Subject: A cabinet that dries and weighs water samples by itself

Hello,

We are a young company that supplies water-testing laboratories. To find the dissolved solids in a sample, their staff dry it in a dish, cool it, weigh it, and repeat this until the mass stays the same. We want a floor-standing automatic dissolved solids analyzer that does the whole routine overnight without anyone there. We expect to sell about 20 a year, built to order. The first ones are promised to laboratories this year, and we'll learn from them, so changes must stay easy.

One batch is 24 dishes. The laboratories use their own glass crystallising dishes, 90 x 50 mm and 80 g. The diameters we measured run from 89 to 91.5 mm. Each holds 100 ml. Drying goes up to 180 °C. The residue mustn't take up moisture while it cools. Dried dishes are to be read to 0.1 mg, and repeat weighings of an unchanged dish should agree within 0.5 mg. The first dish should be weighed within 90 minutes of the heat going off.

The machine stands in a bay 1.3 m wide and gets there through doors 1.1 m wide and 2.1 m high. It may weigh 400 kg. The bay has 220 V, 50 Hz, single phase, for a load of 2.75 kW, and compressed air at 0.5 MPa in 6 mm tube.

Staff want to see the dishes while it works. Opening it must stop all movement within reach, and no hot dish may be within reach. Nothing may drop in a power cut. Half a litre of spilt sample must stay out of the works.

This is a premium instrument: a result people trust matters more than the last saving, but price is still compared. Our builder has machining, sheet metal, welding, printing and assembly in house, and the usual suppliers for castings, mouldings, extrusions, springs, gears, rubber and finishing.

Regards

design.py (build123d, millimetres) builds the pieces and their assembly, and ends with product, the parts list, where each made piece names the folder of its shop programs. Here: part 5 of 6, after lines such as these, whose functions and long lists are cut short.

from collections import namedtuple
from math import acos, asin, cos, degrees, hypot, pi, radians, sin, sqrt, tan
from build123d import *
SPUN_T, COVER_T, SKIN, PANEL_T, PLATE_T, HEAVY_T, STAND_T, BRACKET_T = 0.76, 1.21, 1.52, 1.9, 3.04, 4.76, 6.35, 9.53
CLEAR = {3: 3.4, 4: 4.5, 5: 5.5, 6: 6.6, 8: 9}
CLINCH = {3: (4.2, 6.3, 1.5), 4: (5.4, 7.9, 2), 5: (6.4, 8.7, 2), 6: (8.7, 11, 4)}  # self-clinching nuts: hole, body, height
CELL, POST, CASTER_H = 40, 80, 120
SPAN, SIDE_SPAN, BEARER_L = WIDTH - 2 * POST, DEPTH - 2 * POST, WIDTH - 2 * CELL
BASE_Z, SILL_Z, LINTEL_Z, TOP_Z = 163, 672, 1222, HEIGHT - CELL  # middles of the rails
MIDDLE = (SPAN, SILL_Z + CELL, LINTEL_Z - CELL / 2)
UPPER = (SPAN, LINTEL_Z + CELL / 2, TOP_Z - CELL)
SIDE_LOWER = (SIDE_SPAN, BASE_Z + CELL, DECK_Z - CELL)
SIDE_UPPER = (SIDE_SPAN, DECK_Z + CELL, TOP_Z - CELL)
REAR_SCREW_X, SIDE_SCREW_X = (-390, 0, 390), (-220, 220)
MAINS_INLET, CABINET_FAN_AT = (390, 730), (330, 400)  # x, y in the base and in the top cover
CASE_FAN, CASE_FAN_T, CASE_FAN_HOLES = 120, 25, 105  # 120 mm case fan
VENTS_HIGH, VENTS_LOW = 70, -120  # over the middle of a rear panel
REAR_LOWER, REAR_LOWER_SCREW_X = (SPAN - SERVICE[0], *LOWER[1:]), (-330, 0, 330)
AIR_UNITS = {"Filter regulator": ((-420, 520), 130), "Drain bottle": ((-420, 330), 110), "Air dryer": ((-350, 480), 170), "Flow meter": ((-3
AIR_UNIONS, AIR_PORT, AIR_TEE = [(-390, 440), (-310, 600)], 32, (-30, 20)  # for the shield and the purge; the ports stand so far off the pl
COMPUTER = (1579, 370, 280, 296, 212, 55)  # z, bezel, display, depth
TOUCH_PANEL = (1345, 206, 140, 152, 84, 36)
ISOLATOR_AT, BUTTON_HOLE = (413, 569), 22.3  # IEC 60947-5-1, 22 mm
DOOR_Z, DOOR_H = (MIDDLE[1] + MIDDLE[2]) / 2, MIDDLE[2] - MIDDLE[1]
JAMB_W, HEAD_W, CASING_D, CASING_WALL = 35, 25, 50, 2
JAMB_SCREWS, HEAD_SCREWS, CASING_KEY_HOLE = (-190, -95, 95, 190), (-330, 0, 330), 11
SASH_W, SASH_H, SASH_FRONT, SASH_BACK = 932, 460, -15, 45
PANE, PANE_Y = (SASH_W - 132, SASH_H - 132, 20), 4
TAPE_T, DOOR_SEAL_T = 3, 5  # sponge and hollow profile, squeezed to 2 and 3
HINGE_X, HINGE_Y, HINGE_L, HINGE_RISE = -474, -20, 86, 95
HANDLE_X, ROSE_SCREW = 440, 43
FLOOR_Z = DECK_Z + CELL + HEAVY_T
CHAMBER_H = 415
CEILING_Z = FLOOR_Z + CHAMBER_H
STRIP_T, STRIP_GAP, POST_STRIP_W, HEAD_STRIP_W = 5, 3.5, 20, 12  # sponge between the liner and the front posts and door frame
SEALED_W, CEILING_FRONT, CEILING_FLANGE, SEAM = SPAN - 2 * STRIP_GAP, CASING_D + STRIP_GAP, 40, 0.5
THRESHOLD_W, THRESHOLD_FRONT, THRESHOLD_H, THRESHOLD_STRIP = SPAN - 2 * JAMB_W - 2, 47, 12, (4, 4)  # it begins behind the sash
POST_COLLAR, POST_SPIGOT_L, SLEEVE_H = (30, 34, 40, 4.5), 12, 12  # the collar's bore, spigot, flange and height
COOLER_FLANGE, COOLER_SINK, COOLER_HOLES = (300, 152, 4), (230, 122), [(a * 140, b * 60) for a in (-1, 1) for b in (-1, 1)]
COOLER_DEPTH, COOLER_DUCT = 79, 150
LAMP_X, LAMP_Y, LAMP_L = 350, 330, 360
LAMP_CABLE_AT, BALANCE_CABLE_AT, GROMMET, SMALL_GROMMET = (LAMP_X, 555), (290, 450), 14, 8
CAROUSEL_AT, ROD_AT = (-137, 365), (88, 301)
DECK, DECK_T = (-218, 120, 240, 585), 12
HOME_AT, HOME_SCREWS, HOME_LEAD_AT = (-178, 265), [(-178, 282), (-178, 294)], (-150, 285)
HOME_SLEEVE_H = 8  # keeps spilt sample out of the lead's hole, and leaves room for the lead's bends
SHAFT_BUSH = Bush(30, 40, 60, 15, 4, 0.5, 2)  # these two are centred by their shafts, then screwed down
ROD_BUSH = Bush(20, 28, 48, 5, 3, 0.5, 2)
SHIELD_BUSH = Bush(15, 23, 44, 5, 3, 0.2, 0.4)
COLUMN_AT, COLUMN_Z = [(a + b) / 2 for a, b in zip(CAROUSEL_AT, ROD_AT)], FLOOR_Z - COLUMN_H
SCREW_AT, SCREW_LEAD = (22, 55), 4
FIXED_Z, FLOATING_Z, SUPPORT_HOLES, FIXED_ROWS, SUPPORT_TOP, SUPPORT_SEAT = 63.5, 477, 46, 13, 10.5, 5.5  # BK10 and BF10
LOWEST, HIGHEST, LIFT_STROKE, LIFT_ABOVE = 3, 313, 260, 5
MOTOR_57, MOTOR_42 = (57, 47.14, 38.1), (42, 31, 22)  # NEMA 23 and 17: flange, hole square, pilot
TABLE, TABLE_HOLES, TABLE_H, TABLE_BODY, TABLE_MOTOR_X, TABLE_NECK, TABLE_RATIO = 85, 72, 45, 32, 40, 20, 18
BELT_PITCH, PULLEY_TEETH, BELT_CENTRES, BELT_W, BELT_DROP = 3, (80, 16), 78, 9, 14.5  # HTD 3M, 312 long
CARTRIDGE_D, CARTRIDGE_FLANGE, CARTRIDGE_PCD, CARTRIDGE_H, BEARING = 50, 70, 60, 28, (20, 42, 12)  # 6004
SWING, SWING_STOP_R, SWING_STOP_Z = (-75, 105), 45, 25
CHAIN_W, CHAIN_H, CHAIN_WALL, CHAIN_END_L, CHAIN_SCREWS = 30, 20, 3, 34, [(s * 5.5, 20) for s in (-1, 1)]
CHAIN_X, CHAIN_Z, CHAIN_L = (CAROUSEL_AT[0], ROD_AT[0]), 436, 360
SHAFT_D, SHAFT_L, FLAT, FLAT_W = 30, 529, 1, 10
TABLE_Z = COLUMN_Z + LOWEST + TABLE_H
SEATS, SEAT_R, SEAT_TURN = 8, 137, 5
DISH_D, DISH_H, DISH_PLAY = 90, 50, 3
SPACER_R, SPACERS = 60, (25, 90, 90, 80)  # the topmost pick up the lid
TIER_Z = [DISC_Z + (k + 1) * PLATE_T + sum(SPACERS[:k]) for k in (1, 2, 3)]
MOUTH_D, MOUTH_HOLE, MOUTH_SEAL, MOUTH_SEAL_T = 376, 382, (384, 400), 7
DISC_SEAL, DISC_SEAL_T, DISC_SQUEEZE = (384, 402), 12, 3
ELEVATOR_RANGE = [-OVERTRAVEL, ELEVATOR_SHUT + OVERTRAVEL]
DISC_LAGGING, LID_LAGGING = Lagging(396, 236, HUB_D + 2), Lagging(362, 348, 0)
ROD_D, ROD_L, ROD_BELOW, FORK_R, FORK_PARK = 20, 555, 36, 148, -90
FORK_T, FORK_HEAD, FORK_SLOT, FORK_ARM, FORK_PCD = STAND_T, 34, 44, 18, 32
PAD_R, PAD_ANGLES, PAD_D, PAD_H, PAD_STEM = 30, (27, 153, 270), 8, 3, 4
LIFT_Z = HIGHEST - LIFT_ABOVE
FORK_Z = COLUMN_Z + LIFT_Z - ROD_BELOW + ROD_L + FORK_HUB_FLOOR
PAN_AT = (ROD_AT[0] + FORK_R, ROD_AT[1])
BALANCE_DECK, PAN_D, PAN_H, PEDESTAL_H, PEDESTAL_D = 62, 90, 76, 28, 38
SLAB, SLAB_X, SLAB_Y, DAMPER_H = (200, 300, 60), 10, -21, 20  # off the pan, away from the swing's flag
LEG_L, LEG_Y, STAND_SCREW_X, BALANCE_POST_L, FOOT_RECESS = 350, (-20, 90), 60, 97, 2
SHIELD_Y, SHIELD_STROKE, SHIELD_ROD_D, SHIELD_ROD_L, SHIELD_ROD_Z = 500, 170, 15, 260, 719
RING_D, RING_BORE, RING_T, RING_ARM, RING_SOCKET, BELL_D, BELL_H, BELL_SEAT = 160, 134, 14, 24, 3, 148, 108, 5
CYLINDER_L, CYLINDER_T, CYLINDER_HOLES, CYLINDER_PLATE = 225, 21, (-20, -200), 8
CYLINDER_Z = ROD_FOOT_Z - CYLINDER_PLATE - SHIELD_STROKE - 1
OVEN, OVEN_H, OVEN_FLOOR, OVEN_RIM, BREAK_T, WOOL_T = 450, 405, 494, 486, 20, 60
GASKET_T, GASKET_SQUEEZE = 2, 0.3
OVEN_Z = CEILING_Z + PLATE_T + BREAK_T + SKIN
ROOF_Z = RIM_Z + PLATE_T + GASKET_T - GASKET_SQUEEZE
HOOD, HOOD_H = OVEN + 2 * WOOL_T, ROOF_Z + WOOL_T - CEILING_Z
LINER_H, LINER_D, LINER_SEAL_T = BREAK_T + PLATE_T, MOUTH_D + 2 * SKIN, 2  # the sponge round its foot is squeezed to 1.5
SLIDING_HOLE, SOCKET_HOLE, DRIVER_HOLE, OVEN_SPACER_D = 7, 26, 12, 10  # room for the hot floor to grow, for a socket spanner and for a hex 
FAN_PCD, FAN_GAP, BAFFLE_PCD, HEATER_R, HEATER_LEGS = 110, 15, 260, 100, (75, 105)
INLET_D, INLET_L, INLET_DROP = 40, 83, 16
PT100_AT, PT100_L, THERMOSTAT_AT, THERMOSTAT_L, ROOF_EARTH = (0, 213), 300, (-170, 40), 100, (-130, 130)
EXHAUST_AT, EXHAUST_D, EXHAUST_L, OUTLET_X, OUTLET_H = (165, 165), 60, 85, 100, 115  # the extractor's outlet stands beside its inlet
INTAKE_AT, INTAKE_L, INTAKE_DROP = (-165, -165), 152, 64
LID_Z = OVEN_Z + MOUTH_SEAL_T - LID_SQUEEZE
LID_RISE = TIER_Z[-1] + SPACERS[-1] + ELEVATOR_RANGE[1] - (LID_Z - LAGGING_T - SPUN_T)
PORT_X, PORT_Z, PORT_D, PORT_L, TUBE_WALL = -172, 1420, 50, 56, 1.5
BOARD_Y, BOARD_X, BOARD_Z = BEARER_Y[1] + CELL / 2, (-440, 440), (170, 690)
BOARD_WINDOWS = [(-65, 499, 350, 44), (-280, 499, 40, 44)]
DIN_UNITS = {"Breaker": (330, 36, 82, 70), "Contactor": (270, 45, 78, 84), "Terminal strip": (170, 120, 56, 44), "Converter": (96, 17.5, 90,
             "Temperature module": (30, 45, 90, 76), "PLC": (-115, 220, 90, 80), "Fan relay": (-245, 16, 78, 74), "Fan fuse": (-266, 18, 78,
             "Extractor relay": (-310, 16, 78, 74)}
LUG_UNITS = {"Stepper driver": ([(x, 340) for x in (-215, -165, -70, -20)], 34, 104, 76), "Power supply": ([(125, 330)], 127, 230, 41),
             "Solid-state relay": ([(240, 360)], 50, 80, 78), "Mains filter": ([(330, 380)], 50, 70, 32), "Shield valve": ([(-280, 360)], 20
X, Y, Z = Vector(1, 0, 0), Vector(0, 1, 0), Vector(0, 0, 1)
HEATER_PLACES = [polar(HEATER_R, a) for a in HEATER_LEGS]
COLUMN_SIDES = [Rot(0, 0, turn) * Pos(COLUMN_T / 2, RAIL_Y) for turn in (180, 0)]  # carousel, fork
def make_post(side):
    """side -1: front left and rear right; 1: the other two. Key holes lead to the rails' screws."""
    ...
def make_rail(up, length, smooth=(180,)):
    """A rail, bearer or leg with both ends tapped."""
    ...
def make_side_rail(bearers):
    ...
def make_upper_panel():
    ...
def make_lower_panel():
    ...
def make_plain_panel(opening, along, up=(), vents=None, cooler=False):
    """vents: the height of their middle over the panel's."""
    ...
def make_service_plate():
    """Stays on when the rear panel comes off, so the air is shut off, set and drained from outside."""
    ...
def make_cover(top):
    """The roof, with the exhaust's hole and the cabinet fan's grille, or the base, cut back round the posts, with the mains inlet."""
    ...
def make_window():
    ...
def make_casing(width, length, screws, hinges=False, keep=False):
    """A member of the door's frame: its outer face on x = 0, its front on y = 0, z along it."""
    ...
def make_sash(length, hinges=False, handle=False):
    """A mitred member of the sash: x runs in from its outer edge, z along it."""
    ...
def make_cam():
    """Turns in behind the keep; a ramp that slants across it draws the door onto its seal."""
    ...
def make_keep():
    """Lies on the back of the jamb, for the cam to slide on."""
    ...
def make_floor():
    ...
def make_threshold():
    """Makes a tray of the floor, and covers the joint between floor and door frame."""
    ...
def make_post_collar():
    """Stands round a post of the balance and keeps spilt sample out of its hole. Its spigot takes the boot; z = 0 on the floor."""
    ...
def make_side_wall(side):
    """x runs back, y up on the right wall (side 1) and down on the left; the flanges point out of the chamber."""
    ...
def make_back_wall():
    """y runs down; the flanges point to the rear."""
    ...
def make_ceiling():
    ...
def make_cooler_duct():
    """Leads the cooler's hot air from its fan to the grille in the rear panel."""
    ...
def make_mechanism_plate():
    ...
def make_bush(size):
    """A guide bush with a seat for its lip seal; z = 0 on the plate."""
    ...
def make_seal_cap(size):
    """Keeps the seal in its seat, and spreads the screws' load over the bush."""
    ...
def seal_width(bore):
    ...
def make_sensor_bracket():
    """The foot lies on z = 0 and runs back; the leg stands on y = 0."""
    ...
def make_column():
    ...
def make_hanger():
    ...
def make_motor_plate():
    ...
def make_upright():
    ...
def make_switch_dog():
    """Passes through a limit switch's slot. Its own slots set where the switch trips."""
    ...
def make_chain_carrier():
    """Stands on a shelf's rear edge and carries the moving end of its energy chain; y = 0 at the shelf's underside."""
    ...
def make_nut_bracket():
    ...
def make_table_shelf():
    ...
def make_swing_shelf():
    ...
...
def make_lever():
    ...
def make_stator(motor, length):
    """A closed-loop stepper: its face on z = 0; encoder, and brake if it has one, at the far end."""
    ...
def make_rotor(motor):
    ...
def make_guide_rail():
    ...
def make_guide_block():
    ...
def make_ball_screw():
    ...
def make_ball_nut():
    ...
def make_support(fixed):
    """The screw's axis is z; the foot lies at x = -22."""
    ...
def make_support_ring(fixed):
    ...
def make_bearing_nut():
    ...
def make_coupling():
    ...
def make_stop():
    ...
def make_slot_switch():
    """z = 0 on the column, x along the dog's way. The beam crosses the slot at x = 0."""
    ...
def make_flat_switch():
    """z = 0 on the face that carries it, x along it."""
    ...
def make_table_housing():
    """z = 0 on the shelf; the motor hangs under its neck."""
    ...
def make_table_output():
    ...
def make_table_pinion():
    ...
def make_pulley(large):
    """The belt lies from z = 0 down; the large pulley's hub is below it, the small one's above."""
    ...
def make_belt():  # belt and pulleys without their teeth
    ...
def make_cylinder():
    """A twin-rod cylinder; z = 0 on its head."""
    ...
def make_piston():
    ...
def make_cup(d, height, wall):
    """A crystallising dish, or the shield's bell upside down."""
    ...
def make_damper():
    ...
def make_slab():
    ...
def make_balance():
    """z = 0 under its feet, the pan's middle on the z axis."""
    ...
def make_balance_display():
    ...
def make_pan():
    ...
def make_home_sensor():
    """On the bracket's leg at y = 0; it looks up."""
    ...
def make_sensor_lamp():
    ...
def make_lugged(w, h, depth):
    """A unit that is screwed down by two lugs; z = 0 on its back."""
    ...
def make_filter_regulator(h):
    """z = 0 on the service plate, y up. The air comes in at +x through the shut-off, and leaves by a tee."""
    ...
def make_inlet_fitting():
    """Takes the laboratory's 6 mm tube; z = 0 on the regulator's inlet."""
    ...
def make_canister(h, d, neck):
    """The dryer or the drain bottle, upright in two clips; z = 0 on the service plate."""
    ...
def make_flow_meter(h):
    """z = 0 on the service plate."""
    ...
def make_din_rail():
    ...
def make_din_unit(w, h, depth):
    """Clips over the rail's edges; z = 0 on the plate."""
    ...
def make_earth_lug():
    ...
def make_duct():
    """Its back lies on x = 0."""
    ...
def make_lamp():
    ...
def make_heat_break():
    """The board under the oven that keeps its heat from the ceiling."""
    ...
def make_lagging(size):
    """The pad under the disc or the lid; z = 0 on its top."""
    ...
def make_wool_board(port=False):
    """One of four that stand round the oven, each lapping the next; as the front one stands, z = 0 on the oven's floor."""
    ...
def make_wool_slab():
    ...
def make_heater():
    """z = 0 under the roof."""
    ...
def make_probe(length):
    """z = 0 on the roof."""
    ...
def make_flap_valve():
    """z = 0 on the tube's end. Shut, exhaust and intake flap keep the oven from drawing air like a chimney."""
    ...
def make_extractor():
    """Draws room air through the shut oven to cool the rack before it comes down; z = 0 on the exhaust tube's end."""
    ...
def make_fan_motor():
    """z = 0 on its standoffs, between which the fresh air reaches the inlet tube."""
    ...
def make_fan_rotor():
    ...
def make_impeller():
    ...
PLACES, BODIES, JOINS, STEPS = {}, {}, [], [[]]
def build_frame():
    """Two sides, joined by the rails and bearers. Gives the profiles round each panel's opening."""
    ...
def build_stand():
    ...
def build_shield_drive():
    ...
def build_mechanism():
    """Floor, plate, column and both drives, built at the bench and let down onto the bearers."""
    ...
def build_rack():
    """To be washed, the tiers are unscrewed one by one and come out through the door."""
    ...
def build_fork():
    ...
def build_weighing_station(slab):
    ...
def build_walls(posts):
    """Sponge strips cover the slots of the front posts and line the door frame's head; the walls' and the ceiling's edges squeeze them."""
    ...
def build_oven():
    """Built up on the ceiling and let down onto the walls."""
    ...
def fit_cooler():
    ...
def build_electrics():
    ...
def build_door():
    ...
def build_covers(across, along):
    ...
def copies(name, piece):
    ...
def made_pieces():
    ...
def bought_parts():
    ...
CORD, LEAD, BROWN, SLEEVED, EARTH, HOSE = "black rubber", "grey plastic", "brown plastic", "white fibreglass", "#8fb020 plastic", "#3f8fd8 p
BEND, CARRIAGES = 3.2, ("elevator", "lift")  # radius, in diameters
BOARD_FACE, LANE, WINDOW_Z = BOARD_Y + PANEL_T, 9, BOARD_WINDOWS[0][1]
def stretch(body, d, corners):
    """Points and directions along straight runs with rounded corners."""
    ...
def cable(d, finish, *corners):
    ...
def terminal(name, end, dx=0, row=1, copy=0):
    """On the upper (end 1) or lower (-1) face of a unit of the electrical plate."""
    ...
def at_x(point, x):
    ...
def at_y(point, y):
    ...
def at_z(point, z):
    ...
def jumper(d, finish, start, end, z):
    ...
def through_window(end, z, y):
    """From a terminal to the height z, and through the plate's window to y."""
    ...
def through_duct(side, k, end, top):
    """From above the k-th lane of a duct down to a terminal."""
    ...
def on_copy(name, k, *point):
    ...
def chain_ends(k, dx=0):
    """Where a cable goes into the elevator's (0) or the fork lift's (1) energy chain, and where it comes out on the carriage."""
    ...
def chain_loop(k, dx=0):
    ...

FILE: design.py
def through_chain(k, dx, d, finish, feed, *beyond):
    """feed: the corners from a terminal to the plate's window; beyond: from over the carrier down to the plug."""
    fixed, moving = chain_ends(k, dx)
    top = moving.Z + CHAIN_END_L + 30
    on_frame = stretch("frame", d, [*feed, at_z(fixed, feed[-1].Z), fixed])
    on_carriage = stretch(CARRIAGES[k], d, [moving, at_z(moving, top), at_z(beyond[0], top), *beyond])
    return {"d": d, "finish": finish, "through": on_frame + chain_loop(k, dx) + on_carriage}


def energy_chain(k):
    """Its links are drawn as one round strand between the end brackets"""
    fixed, moving = chain_ends(k)
    return {"d": CHAIN_H, "finish": "black plastic", "through": [["frame", list(fixed), list(-Z)], *chain_loop(k), [CARRIAGES[k], list(moving), list(Z)]]}


def supply_cables():
    inlet, isolator = Vector(*MAINS_INLET, 250), on_copy("Isolator block", 0, 0, 0, -58)
    plug, side = on_copy("Mains plug", 0, 0, 0, PLUG_H / 2), SPAN / 2 - 10
    feed, switched, breaker = isolator - 10 * Z, isolator + 10 * Z, terminal("Breaker", 1)
    filtered, strip = terminal("Mains filter", -1), terminal("Terminal strip", -1, 54)
    drive_feed, last = terminal("Contactor", -1, 15, 2.5), terminal("Stepper driver", -1, 8, 2.5, 3)
    cooler, cooler_feed = on_copy("Cooler", 0, 100, COOLER_FLANGE[1] / 2, 45), terminal("Cooler relay", 1, 0, 2.5)
    return [
        cable(9, CORD, plug, at_z(inlet, plug.Z), inlet, at_x(inlet, side), (side, 140, inlet.Z), at_y(feed, 140), feed),
        cable(9, CORD, switched, at_y(switched, 160), (side, 160, switched.Z), (side, breaker.Y, switched.Z), (side, breaker.Y, 680), at_z(breaker, 680), breaker),
        jumper(5, CORD, terminal("Breaker", -1, -12, 2), terminal("Mains filter", 1, 18), 470),
        cable(5, CORD, filtered, at_z(filtered, 300), (290, filtered.Y, 300), (290, filtered.Y, 515), at_z(strip, 515), strip),
        jumper(5, CORD, terminal("Terminal strip", -1, 30), terminal("Power supply", 1, 40), 480),
        jumper(5, LEAD, terminal("Terminal strip", -1, -30), terminal("Power supply", 1, -30), 480),
        jumper(5, CORD, terminal("Terminal strip", 1, 52), terminal("Contactor", 1, -12), 640),
        jumper(5, LEAD, terminal("Terminal strip", 1, 40), terminal("Contactor", 1), 652),
        jumper(4, BROWN, terminal("Contactor", -1, 0, 3), terminal("Solid-state relay", 1, -14, 3), 460),
        cable(5, LEAD, drive_feed, at_z(drive_feed, 240), at_z(last, 240), last),
        *[jumper(5, LEAD, terminal("Stepper driver", -1, -8, 2, k + 1), terminal("Stepper driver", -1, 8, 2, k), 255) for k in range(3)],
        jumper(4, LEAD, terminal("Terminal strip", 1, -42), terminal("PLC", 1, 100), 660),
        jumper(4, LEAD, terminal("Terminal strip", -1, -52), terminal("Safety relay", -1), 505),
        jumper(4, LEAD, terminal("Safety relay", -1, 0, 3), terminal("Contactor", -1, -15, 3), 495),
        jumper(4, LEAD, terminal("Temperature module", -1, 10, 2), terminal("Solid-state relay", 1, 16, 2), 485),
        jumper(4, LEAD, terminal("Temperature module", 1, -10, 2), terminal("PLC", 1, 100, 2), 645),
        jumper(5, CORD, terminal("Contactor", 1, 10, 2.5), terminal("Fan fuse", 1, 0, 2.5), 645),
        jumper(4, CORD, terminal("Fan fuse", -1, -5, 2.5), terminal("Fan relay", -1, 0, 2.5), 520),
        jumper(3, LEAD, terminal("PLC", 1, -105), terminal("Fan relay", 1), 640),
        jumper(4, CORD, terminal("Fan fuse", -1, 5, 2), terminal("Extractor relay", -1, 0, 2), 522),
        jumper(3, LEAD, terminal("PLC", 1, -75, 1.5), terminal("Extractor relay", 1, 0, 1.5), 656),
        jumper(4, LEAD, terminal("Terminal strip", -1, -50, 1.5), terminal("Converter", -1, -4, 1.5), 515),
        jumper(4, LEAD, terminal("Terminal strip", 1, 30, 0.5), terminal("Cooler relay", 1, 0, 0.5), 634),
        jumper(3, LEAD, terminal("PLC", 1, -85), terminal("Cooler relay", 1), 650),
        cable(5, LEAD, cooler, at_z(cooler, 698), at_z(cooler_feed, 698), cooler_feed),
        jumper(4, LEAD, terminal("Purge valve", 1, 8, 2), terminal("PLC", -1, -108, 2), 455),
        jumper(3, LEAD, terminal("Safety relay", 1, 0, 2.5), terminal("PLC", 1, 100, 2.5), 636),
    ]


def earth_wires():
    plate, frame, roof, ceiling, upper, lower = (on_copy("Earth lug", k, 0, 16, 2.4) for k in range(6))
    below = [terminal("Terminal strip", -1, dx) for dx in (44, 10, -10)]
    above = [terminal("Terminal strip", 1, dx) for dx in (-52, -30, -18)]
    lane, oven_lane = through_duct(1, 6, above[1], 1730), through_duct(-1, 5, above[2], 1697)
    return [
        jumper(4, EARTH, plate, below[0], 500),
        cable(4, EARTH, frame, at_y(frame, 700), (frame.X, 700, 520), at_z(below[1], 520), below[1]),
        cable(4, EARTH, lower, at_z(lower, 528), (lower.X, 660, 528), (below[2].X, 660, 528), at_z(below[2], 528), below[2]),
        cable(4, EARTH, ceiling, at_y(ceiling, 705), (ceiling.X, 705, 690), at_z(above[0], 690), above[0]),
        cable(4, EARTH, upper, at_z(upper, lane[0].Z), *lane),
        cable(4, "#8fb020 fibreglass", roof, roof + 14 * Y, at_z(roof + 14 * Y, oven_lane[0].Z), *oven_lane),
    ]


def drive_cables():
    motors = [terminal("Stepper driver", 1, 8, 2.5, k) for k in range(4)]
    pulses = [terminal("Stepper driver", 1, -8, 2, k) for k in range(4)]
    found = [cable(4, LEAD, end, at_z(end, terminal("PLC", -1).Z)) for end in pulses]
    for k, end in enumerate(motors[::2]):
        plug, front, low = on_copy("Lift motor", k, 0, MOTOR_57[0] / 2 + 10, -98), BOARD_Y - 7, BASE_Z + CELL + 9
        found.append(cable(8, CORD, *through_window(end, WINDOW_Z, front), (end.X, front, low), (end.X, 500, low), (end.X, 500, plug.Z), at_y(plug, 450), plug))
    plug = on_copy("Carousel motor", 0, 0, MOTOR_57[0] / 2 + 10, -62)
    turn = Vector(CHAIN_X[0] + 5, motors[1].Y, WINDOW_Z)
    found.append(through_chain(0, 5, 7, CORD, [motors[1], motors[1] + 20 * Z, turn - 40 * Z, turn], at_y(plug, chain_ends(0)[1].Y), plug))
    plug, clear = (on_copy("Swing motor", 0, 0, MOTOR_42[0] / 2 + reach, -54) for reach in (10, 30))
    turn = at_z(motors[3], WINDOW_Z)
    found.append(through_chain(1, 4, 6, CORD, [motors[3], turn, at_x(turn, CHAIN_X[1] + 4)], clear, plug))
    return found


def sensor_cables():
    def plc(x):
        return terminal("PLC", -1, x - DIN_UNITS["PLC"][0])
    found, low, under_floor = [], WINDOW_Z - 15, FLOOR_Z - HEAVY_T - 5
    for k, x in enumerate((-44, -52, -96, -101)):  # the limit switches' leads follow the column's edges
        end, beside = (on_copy("Limit switch", k, 0, y, 5) for y in (6.8, 17 + 4 * (k % 2)))
        if k < 2:
            way = [*through_window(plc(x), low, 450), at_z(beside, low)]
        else:
            way = [*through_window(plc(x), low, 510), (x, 510, under_floor), (x, beside.Y, under_floor), at_z(beside, under_floor)]
        found.append(cable(3, LEAD, *way, beside, end))
    turn = at_z(plc(-12), WINDOW_Z + 9)
    found.append(through_chain(1, -5, 3, LEAD, [plc(-12), turn, at_x(turn, CHAIN_X[1] - 5)], on_copy("Swing switch", 0, 16, 0, 4)))
    home, hole = on_copy("Home sensor", 0, 18, -5.5, 28), Vector(*HOME_LEAD_AT, FLOOR_Z + DECK_T + HOME_SLEEVE_H + 10)
    found.append(cable(3, LEAD, *through_window(plc(-175), low, 500), (-175, 500, 710), at_z(hole, 710), hole, at_z(home, hole.Z), home))
    for reed_z, x, z in ((-37, -27, 516), (-179, -34, 512)):
        reed = on_copy("Shield cylinder", 0, -29.5, 0, reed_z)
        over = reed + 20 * Z
        found.append(cable(3, LEAD, *through_window(plc(x), z, 556), (170, 556, z), (170, reed.Y, z), at_x(over, 170), over, reed))
    coil, output = terminal("Shield valve", -1, 6), plc(-222)
    found.append(cable(3, LEAD, coil, at_z(coil, 265), (-250, coil.Y, 265), (-250, coil.Y, 510), at_z(output, 510), output))
    eye, door, probe = on_copy("Dish sensor", 0, 0, 0, -40), on_copy("Door switch", 0, 0, 0, -25), on_copy("Humidity probe", 0, 0, 0, -30)
    for start, corners, end, z in ((eye, [eye - 30 * X, at_y(eye - 30 * X, 695)], terminal("PLC", 1, -95, 2), 670), (door, [at_y(door, 700)], terminal("Safety relay", 1, 0, 3), 675),
                                   (probe, [at_y(probe, 660)], terminal("PLC", 1, 80, 2), 668)):
        found.append(cable(4, LEAD, start, *corners, at_z(corners[-1], z), at_z(end, z), end))
    return found


def panel_cables():
    found = []
    for k, (name, back, y, end) in enumerate((("Start button", 48, 66, terminal("PLC", 1, 60)), ("Run lamp", 48, 66, terminal("PLC", 1, 45)), ("Heat lamp", 48, 80, terminal("PLC", 1, 30)),
                                              ("Stop button", 48, 80, terminal("Safety relay", 1, 0, 2)), ("Touch panel", TOUCH_PANEL[-1] + 12, 94, terminal("PLC", 1, 0, 2)),
                                              ("Computer", COMPUTER[-1] + 12, 110, terminal("PLC", 1, -20, 2)))):
        start, way = on_copy(name, 0, 0, 0, -back), through_duct(1, k, end, 1720 - k * LANE)
        found.append(cable(4 + 2 * (k > 3), LEAD, start, at_y(start, y), (way[0].X, y, start.Z), at_y(way[0], y), *way))
    for k, s, finish in ((7, 1, "red plastic"), (8, -1, CORD)):
        fan, end = on_copy("Cabinet fan", 0, CASE_FAN / 2, 1.2 * s, -CASE_FAN_T / 2), terminal("Terminal strip", 1, 16 - 3 * s, 1.5)
        way = through_duct(1, k, end, fan.Z)
        found.append(cable(2, finish, fan, at_x(fan, way[0].X), *way))
    data, power = (on_copy("Balance", 0, BALANCE_CABLE_AT[0] - PAN_AT[0] + dx, 114, 30) for dx in (1.8, -1.8))
    down, side, socket = BALANCE_CABLE_AT[1], SPAN / 2 + 20, on_copy("Computer", 0, 0, -6, -COMPUTER[-1] - 12)
    found.append(cable(3.4, LEAD, data, at_y(data, down), (data.X, down, 700), (side, down, 700), (side, down, socket.Z), (side, 125, socket.Z), at_y(socket, 125), socket))
    end = terminal("Converter", 1)
    found.append(cable(3.4, CORD, power, at_y(power, down), (power.X, down, 630), (460, down, 630), (460, 660, 630), (460, 660, 660), at_z(end, 660), end))
    for s, finish in ((-1, "red plastic"), (1, "black plastic")):
        lamp, end = on_copy("Lamp", 0, 1.2 * s, -LAMP_L / 2, 11), terminal("Terminal strip", 1, 3 * s)
        above = Vector(lamp.X, LAMP_CABLE_AT[1], CEILING_Z + 25)
        found.append(cable(2, finish, lamp, at_y(lamp, above.Y), above, at_y(above, 710), (above.X, 710, 685), at_z(end, 685), end))
    return found


def oven_cables():
    legs = [on_copy("Heater", 0, *p, 83) for p in HEATER_PLACES]
    cutout, fan, extractor = on_copy("Thermostat", 0, 0, 0, 80), on_copy("Fan motor", 0, 0, 44, 33), on_copy("Extractor", 0, 0, 44, 105)
    found = [jumper(3, SLEEVED, cutout + 1.5 * X, legs[0], 1692)]
    for k, (d, finish, start, end) in enumerate(((3, SLEEVED, [cutout - 1.5 * X], terminal("Solid-state relay", 1, -1, 2)), (3, SLEEVED, legs[1:], terminal("Contactor", 1, -10, 2)),
                                                 (4, LEAD, [on_copy("Pt100", 0, 0, 0, 80)], terminal("Temperature module", 1, 10)), (6, CORD, [fan, fan + 26 * Y], terminal("Fan relay", 1, 0, 1.7)))):
        way = through_duct(-1, k, end, 1715 + k * LANE)
        found.append(cable(d, finish, *start, at_z(start[-1], way[0].Z), *way))
    way = through_duct(-1, 4, terminal("Extractor relay", 1, 0, 2.5), extractor.Z)
    return found + [cable(6, CORD, extractor, at_y(extractor, 700), *way)]


def air_hoses():
    def port(name, end):
        return on_copy(name, 0, 0, end * AIR_UNITS[name][1] / 2, AIR_PORT)
    down, up = (on_copy("Filter regulator", 0, AIR_TEE[0], y, AIR_PORT) for y in (2, 2 * AIR_TEE[1] - 2))
    found = [jumper(6, HOSE, up, port("Air dryer", 1), 600), jumper(6, HOSE, port("Air dryer", -1), port("Flow meter", -1), 370),
             cable(4, "white plastic", port("Filter regulator", -1), port("Drain bottle", 1))]
    for k, (start, valve, z) in enumerate(((down, terminal("Shield valve", -1, -5), 240), (port("Flow meter", 1), terminal("Purge valve", -1), 300))):
        outside, inside = (on_copy("Air union", k, 0, 0, reach) for reach in (10, -20))
        found.append(cable(6, HOSE, start, at_z(start, outside.Z), outside))
        found.append(cable(6, HOSE, inside, at_y(inside, 740), (inside.X, 740, z), at_z(valve, z), valve))
    purge, valve = on_copy("Purge union", 0, 0, 0, -20), terminal("Purge valve", 1, -4)
    found.append(cable(6, HOSE, valve, at_z(valve, 430), (purge.X, 660, 430), at_y(purge, 660), purge))
    upper, lower = (on_copy("Shield cylinder", 0, 45, 0, z) for z in (-25, 10 - CYLINDER_L))
    for throttle, dx, z in ((upper, -6, upper.Z), (lower, 6, upper.Z - 15)):
        found.append(cable(6, HOSE, *through_window(terminal("Shield valve", 1, dx), z, 540), (320, 540, z), (320, 540, throttle.Z), at_x(throttle, 320), throttle))
    return found


if __name__ == "__main__":
    across, along = build_frame()
    slab = build_stand()
    build_shield_drive()
    build_electrics()
    build_mechanism()
    build_rack()
    build_fork()
    build_weighing_station(slab)
    build_door()
    build_walls(across(True, SILL_Z, LINTEL_Z)[2:])
    build_oven()
    fit_cooler()
    build_covers(across, along)

    assembly = Compound(children=[
        *copies("Left post", make_post(-1)),  # Left post
        *copies("Right post", make_post(1)),  # Right post
        *copies("Rail", make_rail(2, SPAN)),  # Rail
        *copies("Lintel", make_rail(1, SPAN)),  # Lintel
        *copies("Side rail", make_side_rail(False)),  # Side rail
        *copies("Bearer rail", make_side_rail(True)),  # Bearer rail
        *copies("Bearer", make_rail(2, BEARER_L, ())),  # Bearer
        *copies("Upper panel", make_upper_panel()),  # Upper panel
        *copies("Lower panel", make_lower_panel()),  # Lower panel
        *copies("Rear lower panel", make_plain_panel(REAR_LOWER, REAR_LOWER_SCREW_X, vents=VENTS_HIGH)),  # Rear lower panel
        *copies("Service plate", make_service_plate()),  # Service plate
        *copies("Rear middle panel", make_plain_panel(MIDDLE, REAR_SCREW_X, vents=VENTS_LOW, cooler=True)),  # Rear middle panel
        *copies("Rear upper panel", make_plain_panel(UPPER, REAR_SCREW_X, vents=VENTS_HIGH)),  # Rear upper panel
        *copies("Side lower panel", make_plain_panel(SIDE_LOWER, SIDE_SCREW_X)),  # Side lower panel
        *copies("Side upper panel", make_plain_panel(SIDE_UPPER, SIDE_SCREW_X, (0,))),  # Side upper panel

        *copies("Top cover", make_cover(True)),  # Top cover
        *copies("Base cover", make_cover(False)),  # Base cover
        *copies("Window", make_window()),  # Window
        *copies("Hinge jamb", make_casing(JAMB_W, DOOR_H, JAMB_SCREWS, hinges=True)),  # Hinge jamb
        *copies("Lock jamb", make_casing(JAMB_W, DOOR_H, JAMB_SCREWS, keep=True)),  # Lock jamb
        *copies("Head", make_casing(HEAD_W, SPAN - 2 * JAMB_W, HEAD_SCREWS)),  # Head
        *copies("Sash rail", make_sash(SASH_W)),  # Sash rail
        *copies("Hinge stile", make_sash(SASH_H, hinges=True)),  # Hinge stile
        *copies("Lock stile", make_sash(SASH_H, handle=True)),  # Lock stile
        *copies("Cam", make_cam()),  # Cam
        *copies("Keep", make_keep()),  # Keep
        *copies("Floor", make_floor()),  # Floor
        *copies("Threshold", make_threshold()),  # Threshold
        *copies("Post collar", make_post_collar()),  # Post collar
        *copies("Left wall", make_side_wall(-1)),  # Left wall
        *copies("Right wall", make_side_wall(1)),  # Right wall
        *copies("Back wall", make_back_wall()),  # Back wall
        *copies("Ceiling", make_ceiling()),  # Ceiling
        *copies("Cooler duct", make_cooler_duct()),  # Cooler duct
        *copies("Mechanism plate", make_mechanism_plate()),  # Mechanism plate
        *copies("Shaft bush", make_bush(SHAFT_BUSH)),  # Shaft bush
        *copies("Rod bush", make_bush(ROD_BUSH)),  # Rod bush
        *copies("Shield bush", make_bush(SHIELD_BUSH)),  # Shield bush
        *copies("Shaft seal cap", make_seal_cap(SHAFT_BUSH)),  # Shaft seal cap
        *copies("Rod seal cap", make_seal_cap(ROD_BUSH)),  # Rod seal cap
        *copies("Shield seal cap", make_seal_cap(SHIELD_BUSH)),  # Shield seal cap
        *copies("Sensor bracket", make_sensor_bracket()),  # Sensor bracket
        *copies("Column", make_column()),  # Column
        *copies("Hanger", make_hanger()),  # Hanger
        *copies("Motor plate", make_motor_plate()),  # Motor plate
        *copies("Upright", make_upright()),  # Upright
        *copies("Switch dog", make_switch_dog()),  # Switch dog
        *copies("Chain carrier", make_chain_carrier()),  # Chain carrier
        *copies("Nut bracket", make_nut_bracket()),  # Nut bracket
        *copies("Table shelf", make_table_shelf()),  # Table shelf
        *copies("Swing shelf", make_swing_shelf()),  # Swing shelf
        *copies("Cartridge", make_cartridge()),  # Cartridge
        *copies("Collar", make_collar()),  # Collar
        *copies("Swing flag", make_swing_flag()),  # Swing flag
        *copies("Sleeve", make_sleeve()),  # Sleeve
        *copies("Carousel shaft", make_shaft(SHAFT_D, SHAFT_L, SHAFT_FLATS)),  # Carousel shaft
        *copies("Fork rod", make_shaft(ROD_D, ROD_L, ROD_FLATS)),  # Fork rod
        *copies("Shaft hub", make_shaft_hub()),  # Shaft hub
        *copies("Disc", make_disc()),  # Disc
        *copies("Disc skin", make_skin(DISC_LAGGING)),  # Disc skin
        *copies("Tier", make_tier()),  # Tier
        *copies("Fork", make_fork()),  # Fork
        *copies("Fork hub", make_fork_hub()),  # Fork hub
        *copies("Pedestal", make_pedestal()),  # Pedestal
        *copies("Shield ring", make_shield_ring()),  # Shield ring
        *copies("Shield rod", make_shield_rod()),  # Shield rod
        *copies("Rod foot", make_rod_foot()),  # Rod foot
        *copies("Cylinder mount", make_cylinder_mount()),  # Cylinder mount
        *copies("Stand base", make_stand_base()),  # Stand base
        *copies("Stand leg", make_rail(2, LEG_L, ())),  # Stand leg
        *copies("Stand top", make_stand_top()),  # Stand top
        *copies("Balance post", make_balance_post()),  # Balance post
        *copies("Oven front wall", make_corner_wall(OVEN, OVEN_H, PORT_Z - OVEN_Z, PORT_D - 2 * TUBE_WALL)),  # Oven front wall
        *copies("Oven rear wall", make_corner_wall(OVEN, OVEN_H)),  # Oven rear wall
        *copies("Oven floor", make_oven_floor()),  # Oven floor
        *copies("Mouth liner", make_mouth_liner()),  # Mouth liner
        *copies("Air guide", make_air_guide()),  # Air guide
        *copies("Oven rim", make_oven_rim(PLATE_T, CLINCH[5][0])),  # Oven rim
        *copies("Roof gasket", make_oven_rim(GASKET_T, CLEAR[5])),  # Roof gasket
        *copies("Oven roof", make_oven_roof()),  # Oven roof
        *copies("Port tube", make_tube(PORT_D, PORT_L)),  # Port tube
        *copies("Exhaust tube", make_tube(EXHAUST_D, EXHAUST_L)),  # Exhaust tube
        *copies("Inlet tube", make_tube(INLET_D, INLET_L)),  # Inlet tube
        *copies("Intake tube", make_tube(EXHAUST_D, INTAKE_L)),  # Intake tube
        *copies("Baffle", make_baffle()),  # Baffle
        *copies("Lid", make_lid()),  # Lid
        *copies("Lid skin", make_skin(LID_LAGGING)),  # Lid skin
        *copies("Lid bush", make_lid_bush()),  # Lid bush
        *copies("Lid guide", make_lid_guide()),  # Lid guide
        *copies("Hood front wall", make_corner_wall(HOOD, HOOD_H, PORT_Z - CEILING_Z - PLATE_T, PORT_D, cover=True)),  # Hood front wall
        *copies("Hood rear wall", make_corner_wall(HOOD, HOOD_H)),  # Hood rear wall
        *copies("Hood top", make_hood_top()),  # Hood top
        *copies("Port cover", make_port_cover()),  # Port cover
        *copies("Electrical plate", make_electrical_plate()),  # Electrical plate
        *copies("Slot nut M5", make_slot_nut(5)),  # Slot nut M5
        *copies("Slot nut M6", make_slot_nut(6)),  # Slot nut M6
        *copies("Slot nut M8", make_slot_nut(8)),  # Slot nut M8
        *copies("Panel block", make_panel_block()),  # Panel block
        *copies("Corner bracket", make_corner_bracket()),  # Corner bracket
        *copies("Caster head", make_caster_head()),  # Caster head
        *copies("Caster body", make_caster_body()),  # Caster body
        *copies("Caster wheel", make_caster_wheel()),  # Caster wheel
        *copies("Caster pad", make_caster_pad()),  # Caster pad
        *copies("Slab", make_slab()),  # Slab
        *copies("Damper", make_damper()),  # Damper
        *copies("Shield cylinder", make_cylinder()),  # Shield cylinder
        *copies("Shield piston", make_piston()),  # Shield piston
        *copies("Guide rail", make_guide_rail()),  # Guide rail
        *copies("Guide block", make_guide_block()),  # Guide block
        *copies("Limit switch", make_slot_switch()),  # Limit switch
        *copies("Swing switch", make_flat_switch()),  # Swing switch
        *copies("Stop", make_stop()),  # Stop
        *copies("Chain end", make_chain_end()),  # Chain end
        *copies("Ball screw", make_ball_screw()),  # Ball screw
        *copies("Ball nut", make_ball_nut()),  # Ball nut
        *copies("Fixed support", make_support(True)),  # Fixed support
        *copies("Fixed bearing", make_support_ring(True)),  # Fixed bearing
        *copies("Bearing nut", make_bearing_nut()),  # Bearing nut
        *copies("Floating support", make_support(False)),  # Floating support
        *copies("Floating bearing", make_support_ring(False)),  # Floating bearing
        *copies("Coupling", make_coupling()),  # Coupling
        *copies("Lift motor", make_stator(MOTOR_57, 112)),  # Lift motor
        *copies("Lift rotor", make_rotor(MOTOR_57)),  # Lift rotor
        *copies("Carousel motor", make_stator(MOTOR_57, 76)),  # Carousel motor
        *copies("Carousel rotor", make_rotor(MOTOR_57)),  # Carousel rotor
        *copies("Swing motor", make_stator(MOTOR_42, 68)),  # Swing motor
        *copies("Swing rotor", make_rotor(MOTOR_42)),  # Swing rotor
        *copies("Table housing", make_table_housing()),  # Table housing
        *copies("Table output", make_table_output()),  # Table output
        *copies("Table pinion", make_table_pinion()),  # Table pinion
        *copies("Bearing outer ring", make_ring(27.1, BEARING[1], BEARING[2])),  # Bearing outer ring
        *copies("Bearing inner ring", make_ring(BEARING[0], 27, BEARING[2])),  # Bearing inner ring
        *copies("Rod pulley", make_pulley(True)),  # Rod pulley
        *copies("Motor pulley", make_pulley(False)),  # Motor pulley
        *copies("Belt", make_belt()),  # Belt
        *copies("Shaft seal", make_ring(*SHAFT_BUSH[:2], seal_width(SHAFT_D))),  # Shaft seal
        *copies("Rod seal", make_ring(*ROD_BUSH[:2], seal_width(ROD_D))),  # Rod seal
        *copies("Shield seal", make_ring(*SHIELD_BUSH[:2], seal_width(SHIELD_ROD_D))),  # Shield seal
        *copies("Home sensor", make_home_sensor()),  # Home sensor
        *copies("Home sensor lamp", make_sensor_lamp()),  # Home sensor lamp
        *copies("Standoff 15", make_standoff(15)),  # Standoff 15
        *copies("Standoff 25", make_standoff(25)),  # Standoff 25
        *copies("Standoff 60", make_standoff(60)),  # Standoff 60
        *copies("Standoff 80", make_standoff(80)),  # Standoff 80
        *copies("Standoff 90", make_standoff(90)),  # Standoff 90
        *copies("Seat pin", make_seat_pin()),  # Seat pin
        *copies("Pad", make_pad()),  # Pad
        *copies("Dowel 4x16", make_ring(0, 4, 16)),  # Dowel 4x16
        *copies("Dish", make_cup(DISH_D, DISH_H, 1.8)),  # Dish
        *copies("Bell", make_cup(BELL_D, BELL_H, 2.5)),  # Bell
        *copies("Balance", make_balance()),  # Balance
        *copies("Balance display", make_balance_display()),  # Balance display
        *copies("Pan", make_pan()),  # Pan
        *copies("Pane", make_flat_frame(*PANE[:2], 0, PANE[2])),  # Pane
        *copies("Glazing tape", make_flat_frame(*PANE[:2], 12, TAPE_T)),  # Glazing tape
        *copies("Door seal", make_flat_frame(SASH_W - 2, SASH_H - 2, 9, DOOR_SEAL_T)),  # Door seal
        *copies("Mouth seal", make_ring(*MOUTH_SEAL, MOUTH_SEAL_T)),  # Mouth seal
        *copies("Disc seal", make_ring(*DISC_SEAL, DISC_SEAL_T)),  # Disc seal
        *copies("Liner seal", make_ring(LINER_D, LINER_D + 2 * LINER_SEAL_T, PLATE_T)),  # Liner seal
        *copies("Threshold strip", make_flat_frame(THRESHOLD_W, THRESHOLD_STRIP[0], 0, THRESHOLD_STRIP[1])),  # Threshold strip
        *copies("Post strip", make_flat_frame(POST_STRIP_W, CHAMBER_H + CEILING_FLANGE, 0, STRIP_T)),  # Post strip
        *copies("Head strip", make_flat_frame(SPAN - 2 * STRIP_T, HEAD_STRIP_W, 0, STRIP_T)),  # Head strip
        *copies("Duct strip", make_flat_frame(COOLER_DUCT + HEAD_STRIP_W, COOLER_DUCT + HEAD_STRIP_W, HEAD_STRIP_W, STRIP_T)),  # Duct strip
        *copies("Post boot", make_post_boot()),  # Post boot
        *copies("Blind grommet", make_blind_grommet()),  # Blind grommet
        *copies("Lid pad", make_lagging(LID_LAGGING)),  # Lid pad
        *copies("Disc pad", make_lagging(DISC_LAGGING)),  # Disc pad
        *copies("Circlip", make_circlip()),  # Circlip
        *copies("Port seal", make_bung()),  # Port seal
        *copies("Corner key", make_corner_key()),  # Corner key
        *copies("Rose", make_rose()),  # Rose
        *copies("Lever", make_lever()),  # Lever
        *copies("Hinge leaf", make_hinge_leaf()),  # Hinge leaf
        *copies("Hinge flap", make_hinge_flap()),  # Hinge flap
        *copies("Dish sensor", make_barrel(12, 17, 8, 40)),  # Dish sensor
        *copies("Reflector", make_flat_frame(30, 30, 0, 2)),  # Reflector
        *copies("Door switch", make_barrel(12, 17, 19, 25)),  # Door switch
        *copies("Humidity probe", make_barrel(12, 17, 60, 30)),  # Humidity probe
        *copies("Air union", make_barrel(12, 17, 10, 20)),  # Air union
        *copies("Purge union", make_purge_union()),  # Purge union
        *copies("Diffuser", make_diffuser()),  # Diffuser
        *copies("Cooler", make_cooler()),  # Cooler
        *copies("Cabinet fan", make_cabinet_fan()),  # Cabinet fan
        *copies("Purge vent", make_purge_vent()),  # Purge vent
        *copies("Lock nut M12", make_nut(12, 17, 4)),  # Lock nut M12
        *copies("Mains gland", make_gland()),  # Mains gland
        *copies("Mains plug", make_plug()),  # Mains plug
        *copies("Gland nut", make_nut(20, 24, 5)),  # Gland nut
        *copies("Floor grommet", make_grommet(GROMMET, 8, HEAVY_T, SLEEVE_H)),  # Floor grommet
        *copies("Ceiling grommet", make_grommet(GROMMET, 4.6, PLATE_T)),  # Ceiling grommet
        *copies("Plate grommet", make_grommet(SMALL_GROMMET, 3.4, DECK_T, HOME_SLEEVE_H)),  # Plate grommet
        *copies("Long edge guard", make_edge_guard(*BOARD_WINDOWS[0])),  # Long edge guard
        *copies("Short edge guard", make_edge_guard(*BOARD_WINDOWS[1])),  # Short edge guard
        *copies("Heater", make_heater()),  # Heater
        *copies("Pt100", make_probe(PT100_L)),  # Pt100
        *copies("Thermostat", make_probe(THERMOSTAT_L)),  # Thermostat
        *copies("Exhaust valve", make_flap_valve()),  # Exhaust valve
        *copies("Intake valve", make_flap_valve()),  # Intake valve
        *copies("Extractor", make_extractor()),  # Extractor
        *copies("Heat break", make_heat_break()),  # Heat break
        *copies("Oven spacer", make_ring(5.3, OVEN_SPACER_D, BREAK_T)),  # Oven spacer
        *copies("Front wool board", make_wool_board(port=True)),  # Front wool board
        *copies("Wool board", make_wool_board()),  # Wool board
        *copies("Wool slab", make_wool_slab()),  # Wool slab
        *copies("Fan motor", make_fan_motor()),  # Fan motor
        *copies("Fan rotor", make_fan_rotor()),  # Fan rotor
        *copies("Impeller", make_impeller()),  # Impeller
        *copies("Lamp", make_lamp()),  # Lamp
        *copies("DIN rail", make_din_rail()),  # DIN rail
        *copies("Breaker", make_din_unit(*DIN_UNITS["Breaker"][1:])),  # Breaker
        *copies("Contactor", make_din_unit(*DIN_UNITS["Contactor"][1:])),  # Contactor
        *copies("Terminal strip", make_din_unit(*DIN_UNITS["Terminal strip"][1:])),  # Terminal strip
        *copies("Safety relay", make_din_unit(*DIN_UNITS["Safety relay"][1:])),  # Safety relay
        *copies("Temperature module", make_din_unit(*DIN_UNITS["Temperature module"][1:])),  # Temperature module
        *copies("PLC", make_din_unit(*DIN_UNITS["PLC"][1:])),  # PLC
        *copies("Fan relay", make_din_unit(*DIN_UNITS["Fan relay"][1:])),  # Fan relay
        *copies("Fan fuse", make_din_unit(*DIN_UNITS["Fan fuse"][1:])),  # Fan fuse
        *copies("Cooler relay", make_din_unit(*DIN_UNITS["Cooler relay"][1:])),  # Cooler relay
        *copies("Extractor relay", make_din_unit(*DIN_UNITS["Extractor relay"][1:])),  # Extractor relay
        *copies("Converter", make_din_unit(*DIN_UNITS["Converter"][1:])),  # Converter
        *copies("Stepper driver", make_lugged(*LUG_UNITS["Stepper driver"][1:])),  # Stepper driver
        *copies("Power supply", make_lugged(*LUG_UNITS["Power supply"][1:])),  # Power supply
        *copies("Solid-state relay", make_lugged(*LUG_UNITS["Solid-state relay"][1:])),  # Solid-state relay
        *copies("Mains filter", make_lugged(*LUG_UNITS["Mains filter"][1:])),  # Mains filter
        *copies("Filter regulator", make_filter_regulator(AIR_UNITS["Filter regulator"][1])),  # Filter regulator
        *copies("Inlet fitting", make_inlet_fitting()),  # Inlet fitting
        *copies("Drain bottle", make_canister(AIR_UNITS["Drain bottle"][1], 50, 24)),  # Drain bottle
        *copies("Air dryer", make_canister(AIR_UNITS["Air dryer"][1], 36, 12)),  # Air dryer
        *copies("Shield valve", make_lugged(*LUG_UNITS["Shield valve"][1:])),  # Shield valve
        *copies("Purge valve", make_lugged(*LUG_UNITS["Purge valve"][1:])),  # Purge valve
        *copies("Flow meter", make_flow_meter(AIR_UNITS["Flow meter"][1])),  # Flow meter
        *copies("Toothed washer", make_ring(5.3, 10, TOOTHED_T)),  # Toothed washer
        *copies("Earth lug", make_earth_lug()),  # Earth lug
        *copies("Duct", make_duct()),  # Duct
        *copies("Computer", make_screen(*COMPUTER)),  # Computer
        *copies("Computer display", make_display(*COMPUTER)),  # Computer display
        *copies("Touch panel", make_screen(*TOUCH_PANEL)),  # Touch panel
        *copies("Touch panel display", make_display(*TOUCH_PANEL)),  # Touch panel display
        *copies("Screen clamp", make_screen_clamp()),  # Screen clamp
        *copies("Start button", make_pilot(28, 12)),  # Start button
        *copies("Run lamp", make_pilot(28, 14)),  # Run lamp
        *copies("Heat lamp", make_pilot(28, 14)),  # Heat lamp
        *copies("Stop button", make_pilot(33, 14, 12)),  # Stop button
        *copies("Ring nut", make_nut(22, 27, 6)),  # Ring nut
        *copies("Isolator plate", make_isolator_plate()),  # Isolator plate
        *copies("Isolator knob", make_isolator_knob()),  # Isolator knob
        *copies("Isolator block", make_isolator_block()),  # Isolator block
        *copies("Nut M3", make_nut(3, 5.5, 2.4)),  # Nut M3
        *copies("Nut M5", make_nut(5, 8, 4.7)),  # Nut M5
        *copies("Lock nut M6", make_nut(6, 10, 6)),  # Lock nut M6
        *copies("Thin nut M6", make_nut(6, 10, 3)),  # Thin nut M6
        *copies("Thin nut M10", make_nut(10, 16, 5)),  # Thin nut M10
        *copies("Clinch nut M3", make_clinch_nut(3)),  # Clinch nut M3
        *copies("Clinch nut M4", make_clinch_nut(4)),  # Clinch nut M4
        *copies("Clinch nut M5", make_clinch_nut(5)),  # Clinch nut M5
        *copies("Clinch nut M6", make_clinch_nut(6)),  # Clinch nut M6
        *copies("Clinch stud", make_stud(12)),  # Clinch stud
        *copies("Weld stud", make_stud(10, welded=True)),  # Weld stud
        *copies("Washer M3", make_ring(3.2, 7, 0.5)),  # Washer M3
        *copies("Cam washer", make_ring(4.3, 12, 1)),  # Cam washer
        *copies("Large washer M5", make_ring(*LARGE_WASHER)),  # Large washer M5
        *copies("Button screw M3x8", make_screw("Button", 3, 8)),  # Button screw M3x8
        *copies("Button screw M3x10", make_screw("Button", 3, 10)),  # Button screw M3x10
        *copies("Button screw M4x6", make_screw("Button", 4, 6)),  # Button screw M4x6
        *copies("Button screw M4x8", make_screw("Button", 4, 8)),  # Button screw M4x8
        *copies("Button screw M4x10", make_screw("Button", 4, 10)),  # Button screw M4x10
        *copies("Button screw M4x16", make_screw("Button", 4, 16)),  # Button screw M4x16
        *copies("Button screw M4x20", make_screw("Button", 4, 20)),  # Button screw M4x20
        *copies("Button screw M5x8", make_screw("Button", 5, 8)),  # Button screw M5x8
        *copies("Button screw M5x10", make_screw("Button", 5, 10)),  # Button screw M5x10
        *copies("Button screw M5x12", make_screw("Button", 5, 12)),  # Button screw M5x12
        *copies("Button screw M5x16", make_screw("Button", 5, 16)),  # Button screw M5x16
        *copies("Button screw M5x30", make_screw("Button", 5, 30)),  # Button screw M5x30
        *copies("Button screw M6x12", make_screw("Button", 6, 12)),  # Button screw M6x12
        *copies("Button screw M6x16", make_screw("Button", 6, 16)),  # Button screw M6x16
        *copies("Button screw M6x20", make_screw("Button", 6, 20)),  # Button screw M6x20
        *copies("Button screw M8x16", make_screw("Button", 8, 16)),  # Button screw M8x16
        *copies("Button screw M8x25", make_screw("Button", 8, 25)),  # Button screw M8x25
        *copies("Cap screw M3x10", make_screw("Cap", 3, 10)),  # Cap screw M3x10
        *copies("Cap screw M3x12", make_screw("Cap", 3, 12)),  # Cap screw M3x12
        *copies("Cap screw M3x16", make_screw("Cap", 3, 16)),  # Cap screw M3x16
        *copies("Cap screw M4x12", make_screw("Cap", 4, 12)),  # Cap screw M4x12
        *copies("Cap screw M4x16", make_screw("Cap", 4, 16)),  # Cap screw M4x16
        *copies("Cap screw M4x25", make_screw("Cap", 4, 25)),  # Cap screw M4x25
        *copies("Cap screw M4x30", make_screw("Cap", 4, 30)),  # Cap screw M4x30
        *copies("Cap screw M5x10", make_screw("Cap", 5, 10)),  # Cap screw M5x10
        *copies("Cap screw M5x16", make_screw("Cap", 5, 16)),  # Cap screw M5x16
        *copies("Cap screw M5x40", make_screw("Cap", 5, 40)),  # Cap screw M5x40
        *copies("Cap screw M6x16", make_screw("Cap", 6, 16)),  # Cap screw M6x16
        *copies("Cap screw M6x20", make_screw("Cap", 6, 20)),  # Cap screw M6x20
        *copies("Cap screw M6x25", make_screw("Cap", 6, 25)),  # Cap screw M6x25
        *copies("Cap screw M6x35", make_screw("Cap", 6, 35)),  # Cap screw M6x35
        *copies("Cap screw M6x55", make_screw("Cap", 6, 55)),  # Cap screw M6x55
        *copies("Cap screw M8x16", make_screw("Cap", 8, 16)),  # Cap screw M8x16
        *copies("Flat screw M4x10", make_screw("Flat", 4, 10)),  # Flat screw M4x10
        *copies("Flat screw M6x16", make_screw("Flat", 6, 16)),  # Flat screw M6x16
        *copies("Hex screw M6x20", make_screw("Hex", 6, 20)),  # Hex screw M6x20
        *copies("Set screw M3x6", make_screw("Set", 3, 6)),  # Set screw M3x6
        *copies("Set screw M4x8", make_screw("Set", 4, 8)),  # Set screw M4x8
        *copies("Set screw M5x8", make_screw("Set", 5, 8)),  # Set screw M5x8
        *copies("Set screw M6x8", make_screw("Set", 6, 8)),  # Set screw M6x8
        *copies("Set screw M6x12", make_screw("Set", 6, 12)),  # Set screw M6x12
        *copies("Stud screw M8x25", make_screw("Stud", 8, 25)),  # Stud screw M8x25
    ])

    # The seat that the fork serves lies where its circle cuts the seats' circle, on the door's side.
    apart = hypot(ROD_AT[0] - CAROUSEL_AT[0], ROD_AT[1] - CAROUSEL_AT[1])
    slant = degrees(asin((CAROUSEL_AT[1] - ROD_AT[1]) / apart))
    swing_to_seat = degrees(acos((FORK_R ** 2 + apart ** 2 - SEAT_R ** 2) / (2 * FORK_R * apart))) - 180 - slant - FORK_PARK
    turn_to_seat = 360 / SEATS - SEAT_TURN - slant - degrees(acos((SEAT_R ** 2 + apart ** 2 - FORK_R ** 2) / (2 * SEAT_R * apart)))
    pads_z = FORK_Z + FORK_T + PAD_H
    to_seat = TIER_Z[-1] - pads_z
    to_pan = BASE_Z + CELL + 2 * STAND_T + LEG_L + DAMPER_H + SLAB[2] + BALANCE_POST_L - FOOT_RECESS + PAN_H + PEDESTAL_H - pads_z
    over_dish = pads_z + to_pan + 2 - (SHIELD_ROD_Z + SHIELD_ROD_L - RING_SOCKET)
    screw_axes = [list((Pos(*COLUMN_AT, COLUMN_Z) * side * Pos(*SCREW_AT, FIXED_Z)).position) for side in COLUMN_SIDES]
    UP, CLEAR_OF_PINS = [0, 0, 1], 24

    product = {
        "name": "Automatic dissolved solids analyzer",
        "yearly": 20,
        "pieces": {**made_pieces(), **bought_parts()},
        "bodies": BODIES,
        # Screws on what turns or travels take thread locker, and every seam of floor, walls, ceiling, threshold, door frame, cooler and mechanism plate takes silicone, which also covers the plate's sunk screws; neither is drawn
        "joins": JOINS,

        "joints": [
            {"name": "elevator", "type": "slide", "on": "frame", "moves": "elevator", "at": [*CAROUSEL_AT, TABLE_Z], "axis": UP, "range": ELEVATOR_RANGE},
            {"name": "elevator screw", "type": "hinge", "on": "frame", "moves": "elevator screw", "at": screw_axes[0], "axis": UP},
            {"name": "carousel", "type": "hinge", "on": "elevator", "moves": "carousel", "at": [*CAROUSEL_AT, TABLE_Z - 20], "axis": UP},
            {"name": "table rotor", "type": "hinge", "on": "elevator", "moves": "table rotor", "at": [CAROUSEL_AT[0] - TABLE_MOTOR_X, CAROUSEL_AT[1], TABLE_Z - TABLE_H - TABLE_NECK], "axis": UP},
            {"name": "lift", "type": "slide", "on": "frame", "moves": "lift", "at": [*ROD_AT, COLUMN_Z + LIFT_Z], "axis": UP, "range": [LIFT_ABOVE - LIFT_STROKE, LIFT_ABOVE]},
            {"name": "lift screw", "type": "hinge", "on": "frame", "moves": "lift screw", "at": screw_axes[1], "axis": UP},
            {"name": "swing", "type": "hinge", "on": "lift", "moves": "fork", "at": [*ROD_AT, COLUMN_Z + LIFT_Z + BEARING[2]], "axis": UP, "range": list(SWING),
             "after": {"shield": -SHIELD_STROKE, "carousel": turn_to_seat, "lift": to_seat + CLEAR_OF_PINS}},
            {"name": "swing rotor", "type": "hinge", "on": "lift", "moves": "swing rotor", "at": [ROD_AT[0], ROD_AT[1] + BELT_CENTRES, COLUMN_Z + LIFT_Z], "axis": UP},
            {"name": "shield", "type": "slide", "on": "frame", "moves": "shield", "at": [PAN_AT[0], SHIELD_Y, CYLINDER_Z], "axis": UP, "range": [-SHIELD_STROKE, 0]},
            {"name": "fan", "type": "hinge", "on": "frame", "moves": "fan", "at": [*CAROUSEL_AT, ROOF_Z + WOOL_T + FAN_GAP + 10], "axis": [0, 0, -1]},
            {"name": "lid", "type": "slide", "on": "frame", "moves": "lid", "at": [*CAROUSEL_AT, LID_Z], "axis": UP, "range": [0, LID_RISE + 5], "lifts_off": True},
            {"name": "door", "type": "hinge", "on": "frame", "moves": "door", "at": [HINGE_X, HINGE_Y, DOOR_Z], "axis": [0, 0, -1], "range": [0, 194], "after": {"handle": 90}, "holds_by": "hand"},
            {"name": "handle", "type": "hinge", "on": "door", "moves": "handle", "at": [HANDLE_X, SASH_FRONT - 6, DOOR_Z], "axis": [0, 1, 0], "range": [0, 90], "holds_by": ["Rose-1", "Lever-1"]},
            {"name": "isolator", "type": "hinge", "on": "frame", "moves": "isolator", "at": [ISOLATOR_AT[0], 0, ISOLATOR_AT[1]], "axis": [0, -1, 0], "range": [0, 90],
             "holds_by": ["Isolator plate-1", "Isolator knob-1"]},
        ],
        "stops": [
            {"joint": "elevator", "at": ELEVATOR_RANGE[0], "between": ["Nut bracket-1", "Stop-1"]}, {"joint": "elevator", "at": ELEVATOR_RANGE[1], "between": ["Hex screw M6x20-1", "Stop-2"]},
            {"joint": "lift", "at": LIFT_ABOVE - LIFT_STROKE, "between": ["Nut bracket-2", "Stop-3"]}, {"joint": "lift", "at": LIFT_ABOVE, "between": ["Hex screw M6x20-2", "Stop-4"]},
            *[{"joint": "shield", "at": at, "between": ["Shield piston-1", "Shield cylinder-1"]} for at in (-SHIELD_STROKE, 0)],
            {"joint": "swing", "at": SWING[0], "between": ["Swing flag-1", "Stop-5"]}, {"joint": "swing", "at": SWING[1], "between": ["Swing flag-1", "Stop-6"]},
        ],
        "followers": [{"joint": "lid", "between": ["Lid skin-1", f"Standoff {SPACERS[-1]}-1"], "toward": -1}],
        "couples": [
            {"follows": "elevator screw", "drive": "elevator", "ratio": -360 / SCREW_LEAD, "between": ["Ball screw-1", "Ball nut-1"], "unit": True},
            {"follows": "lift screw", "drive": "lift", "ratio": -360 / SCREW_LEAD, "between": ["Ball screw-2", "Ball nut-2"], "unit": True},
            {"follows": "table rotor", "drive": "carousel", "ratio": -TABLE_RATIO, "between": ["Table pinion-1", "Table output-1"], "unit": True},
            {"follows": "swing rotor", "drive": "swing", "between": ["Motor pulley-1", "Rod pulley-1"], "belt": "Belt-1"},
        ],
        # Running torque is half a stepper's holding torque; ball screws 90%, gearing 90%; the cylinder pulls with 300 mm2 at 0.5 MPa.
        "drives": [
            {"joint": "elevator", "by": ["Lift motor-1", "Lift rotor-1"], "rated": 700, "peak": 1400, "speed": 30, "brake": True},
            {"joint": "carousel", "by": ["Carousel motor-1", "Carousel rotor-1"], "rated": 9, "peak": 18, "speed": 30},
            {"joint": "lift", "by": ["Lift motor-2", "Lift rotor-2"], "rated": 700, "peak": 1400, "speed": 50, "brake": True},
            {"joint": "swing", "by": ["Swing motor-1", "Swing rotor-1"], "rated": 1.1, "peak": 2.2, "speed": 45},
            {"joint": "shield", "by": ["Shield cylinder-1", "Shield piston-1"], "rated": 120, "peak": 150, "speed": 50},
            {"joint": "fan", "by": ["Fan motor-1", "Fan rotor-1"], "rated": 0.03, "peak": 0.04, "speed": 15600},
        ],
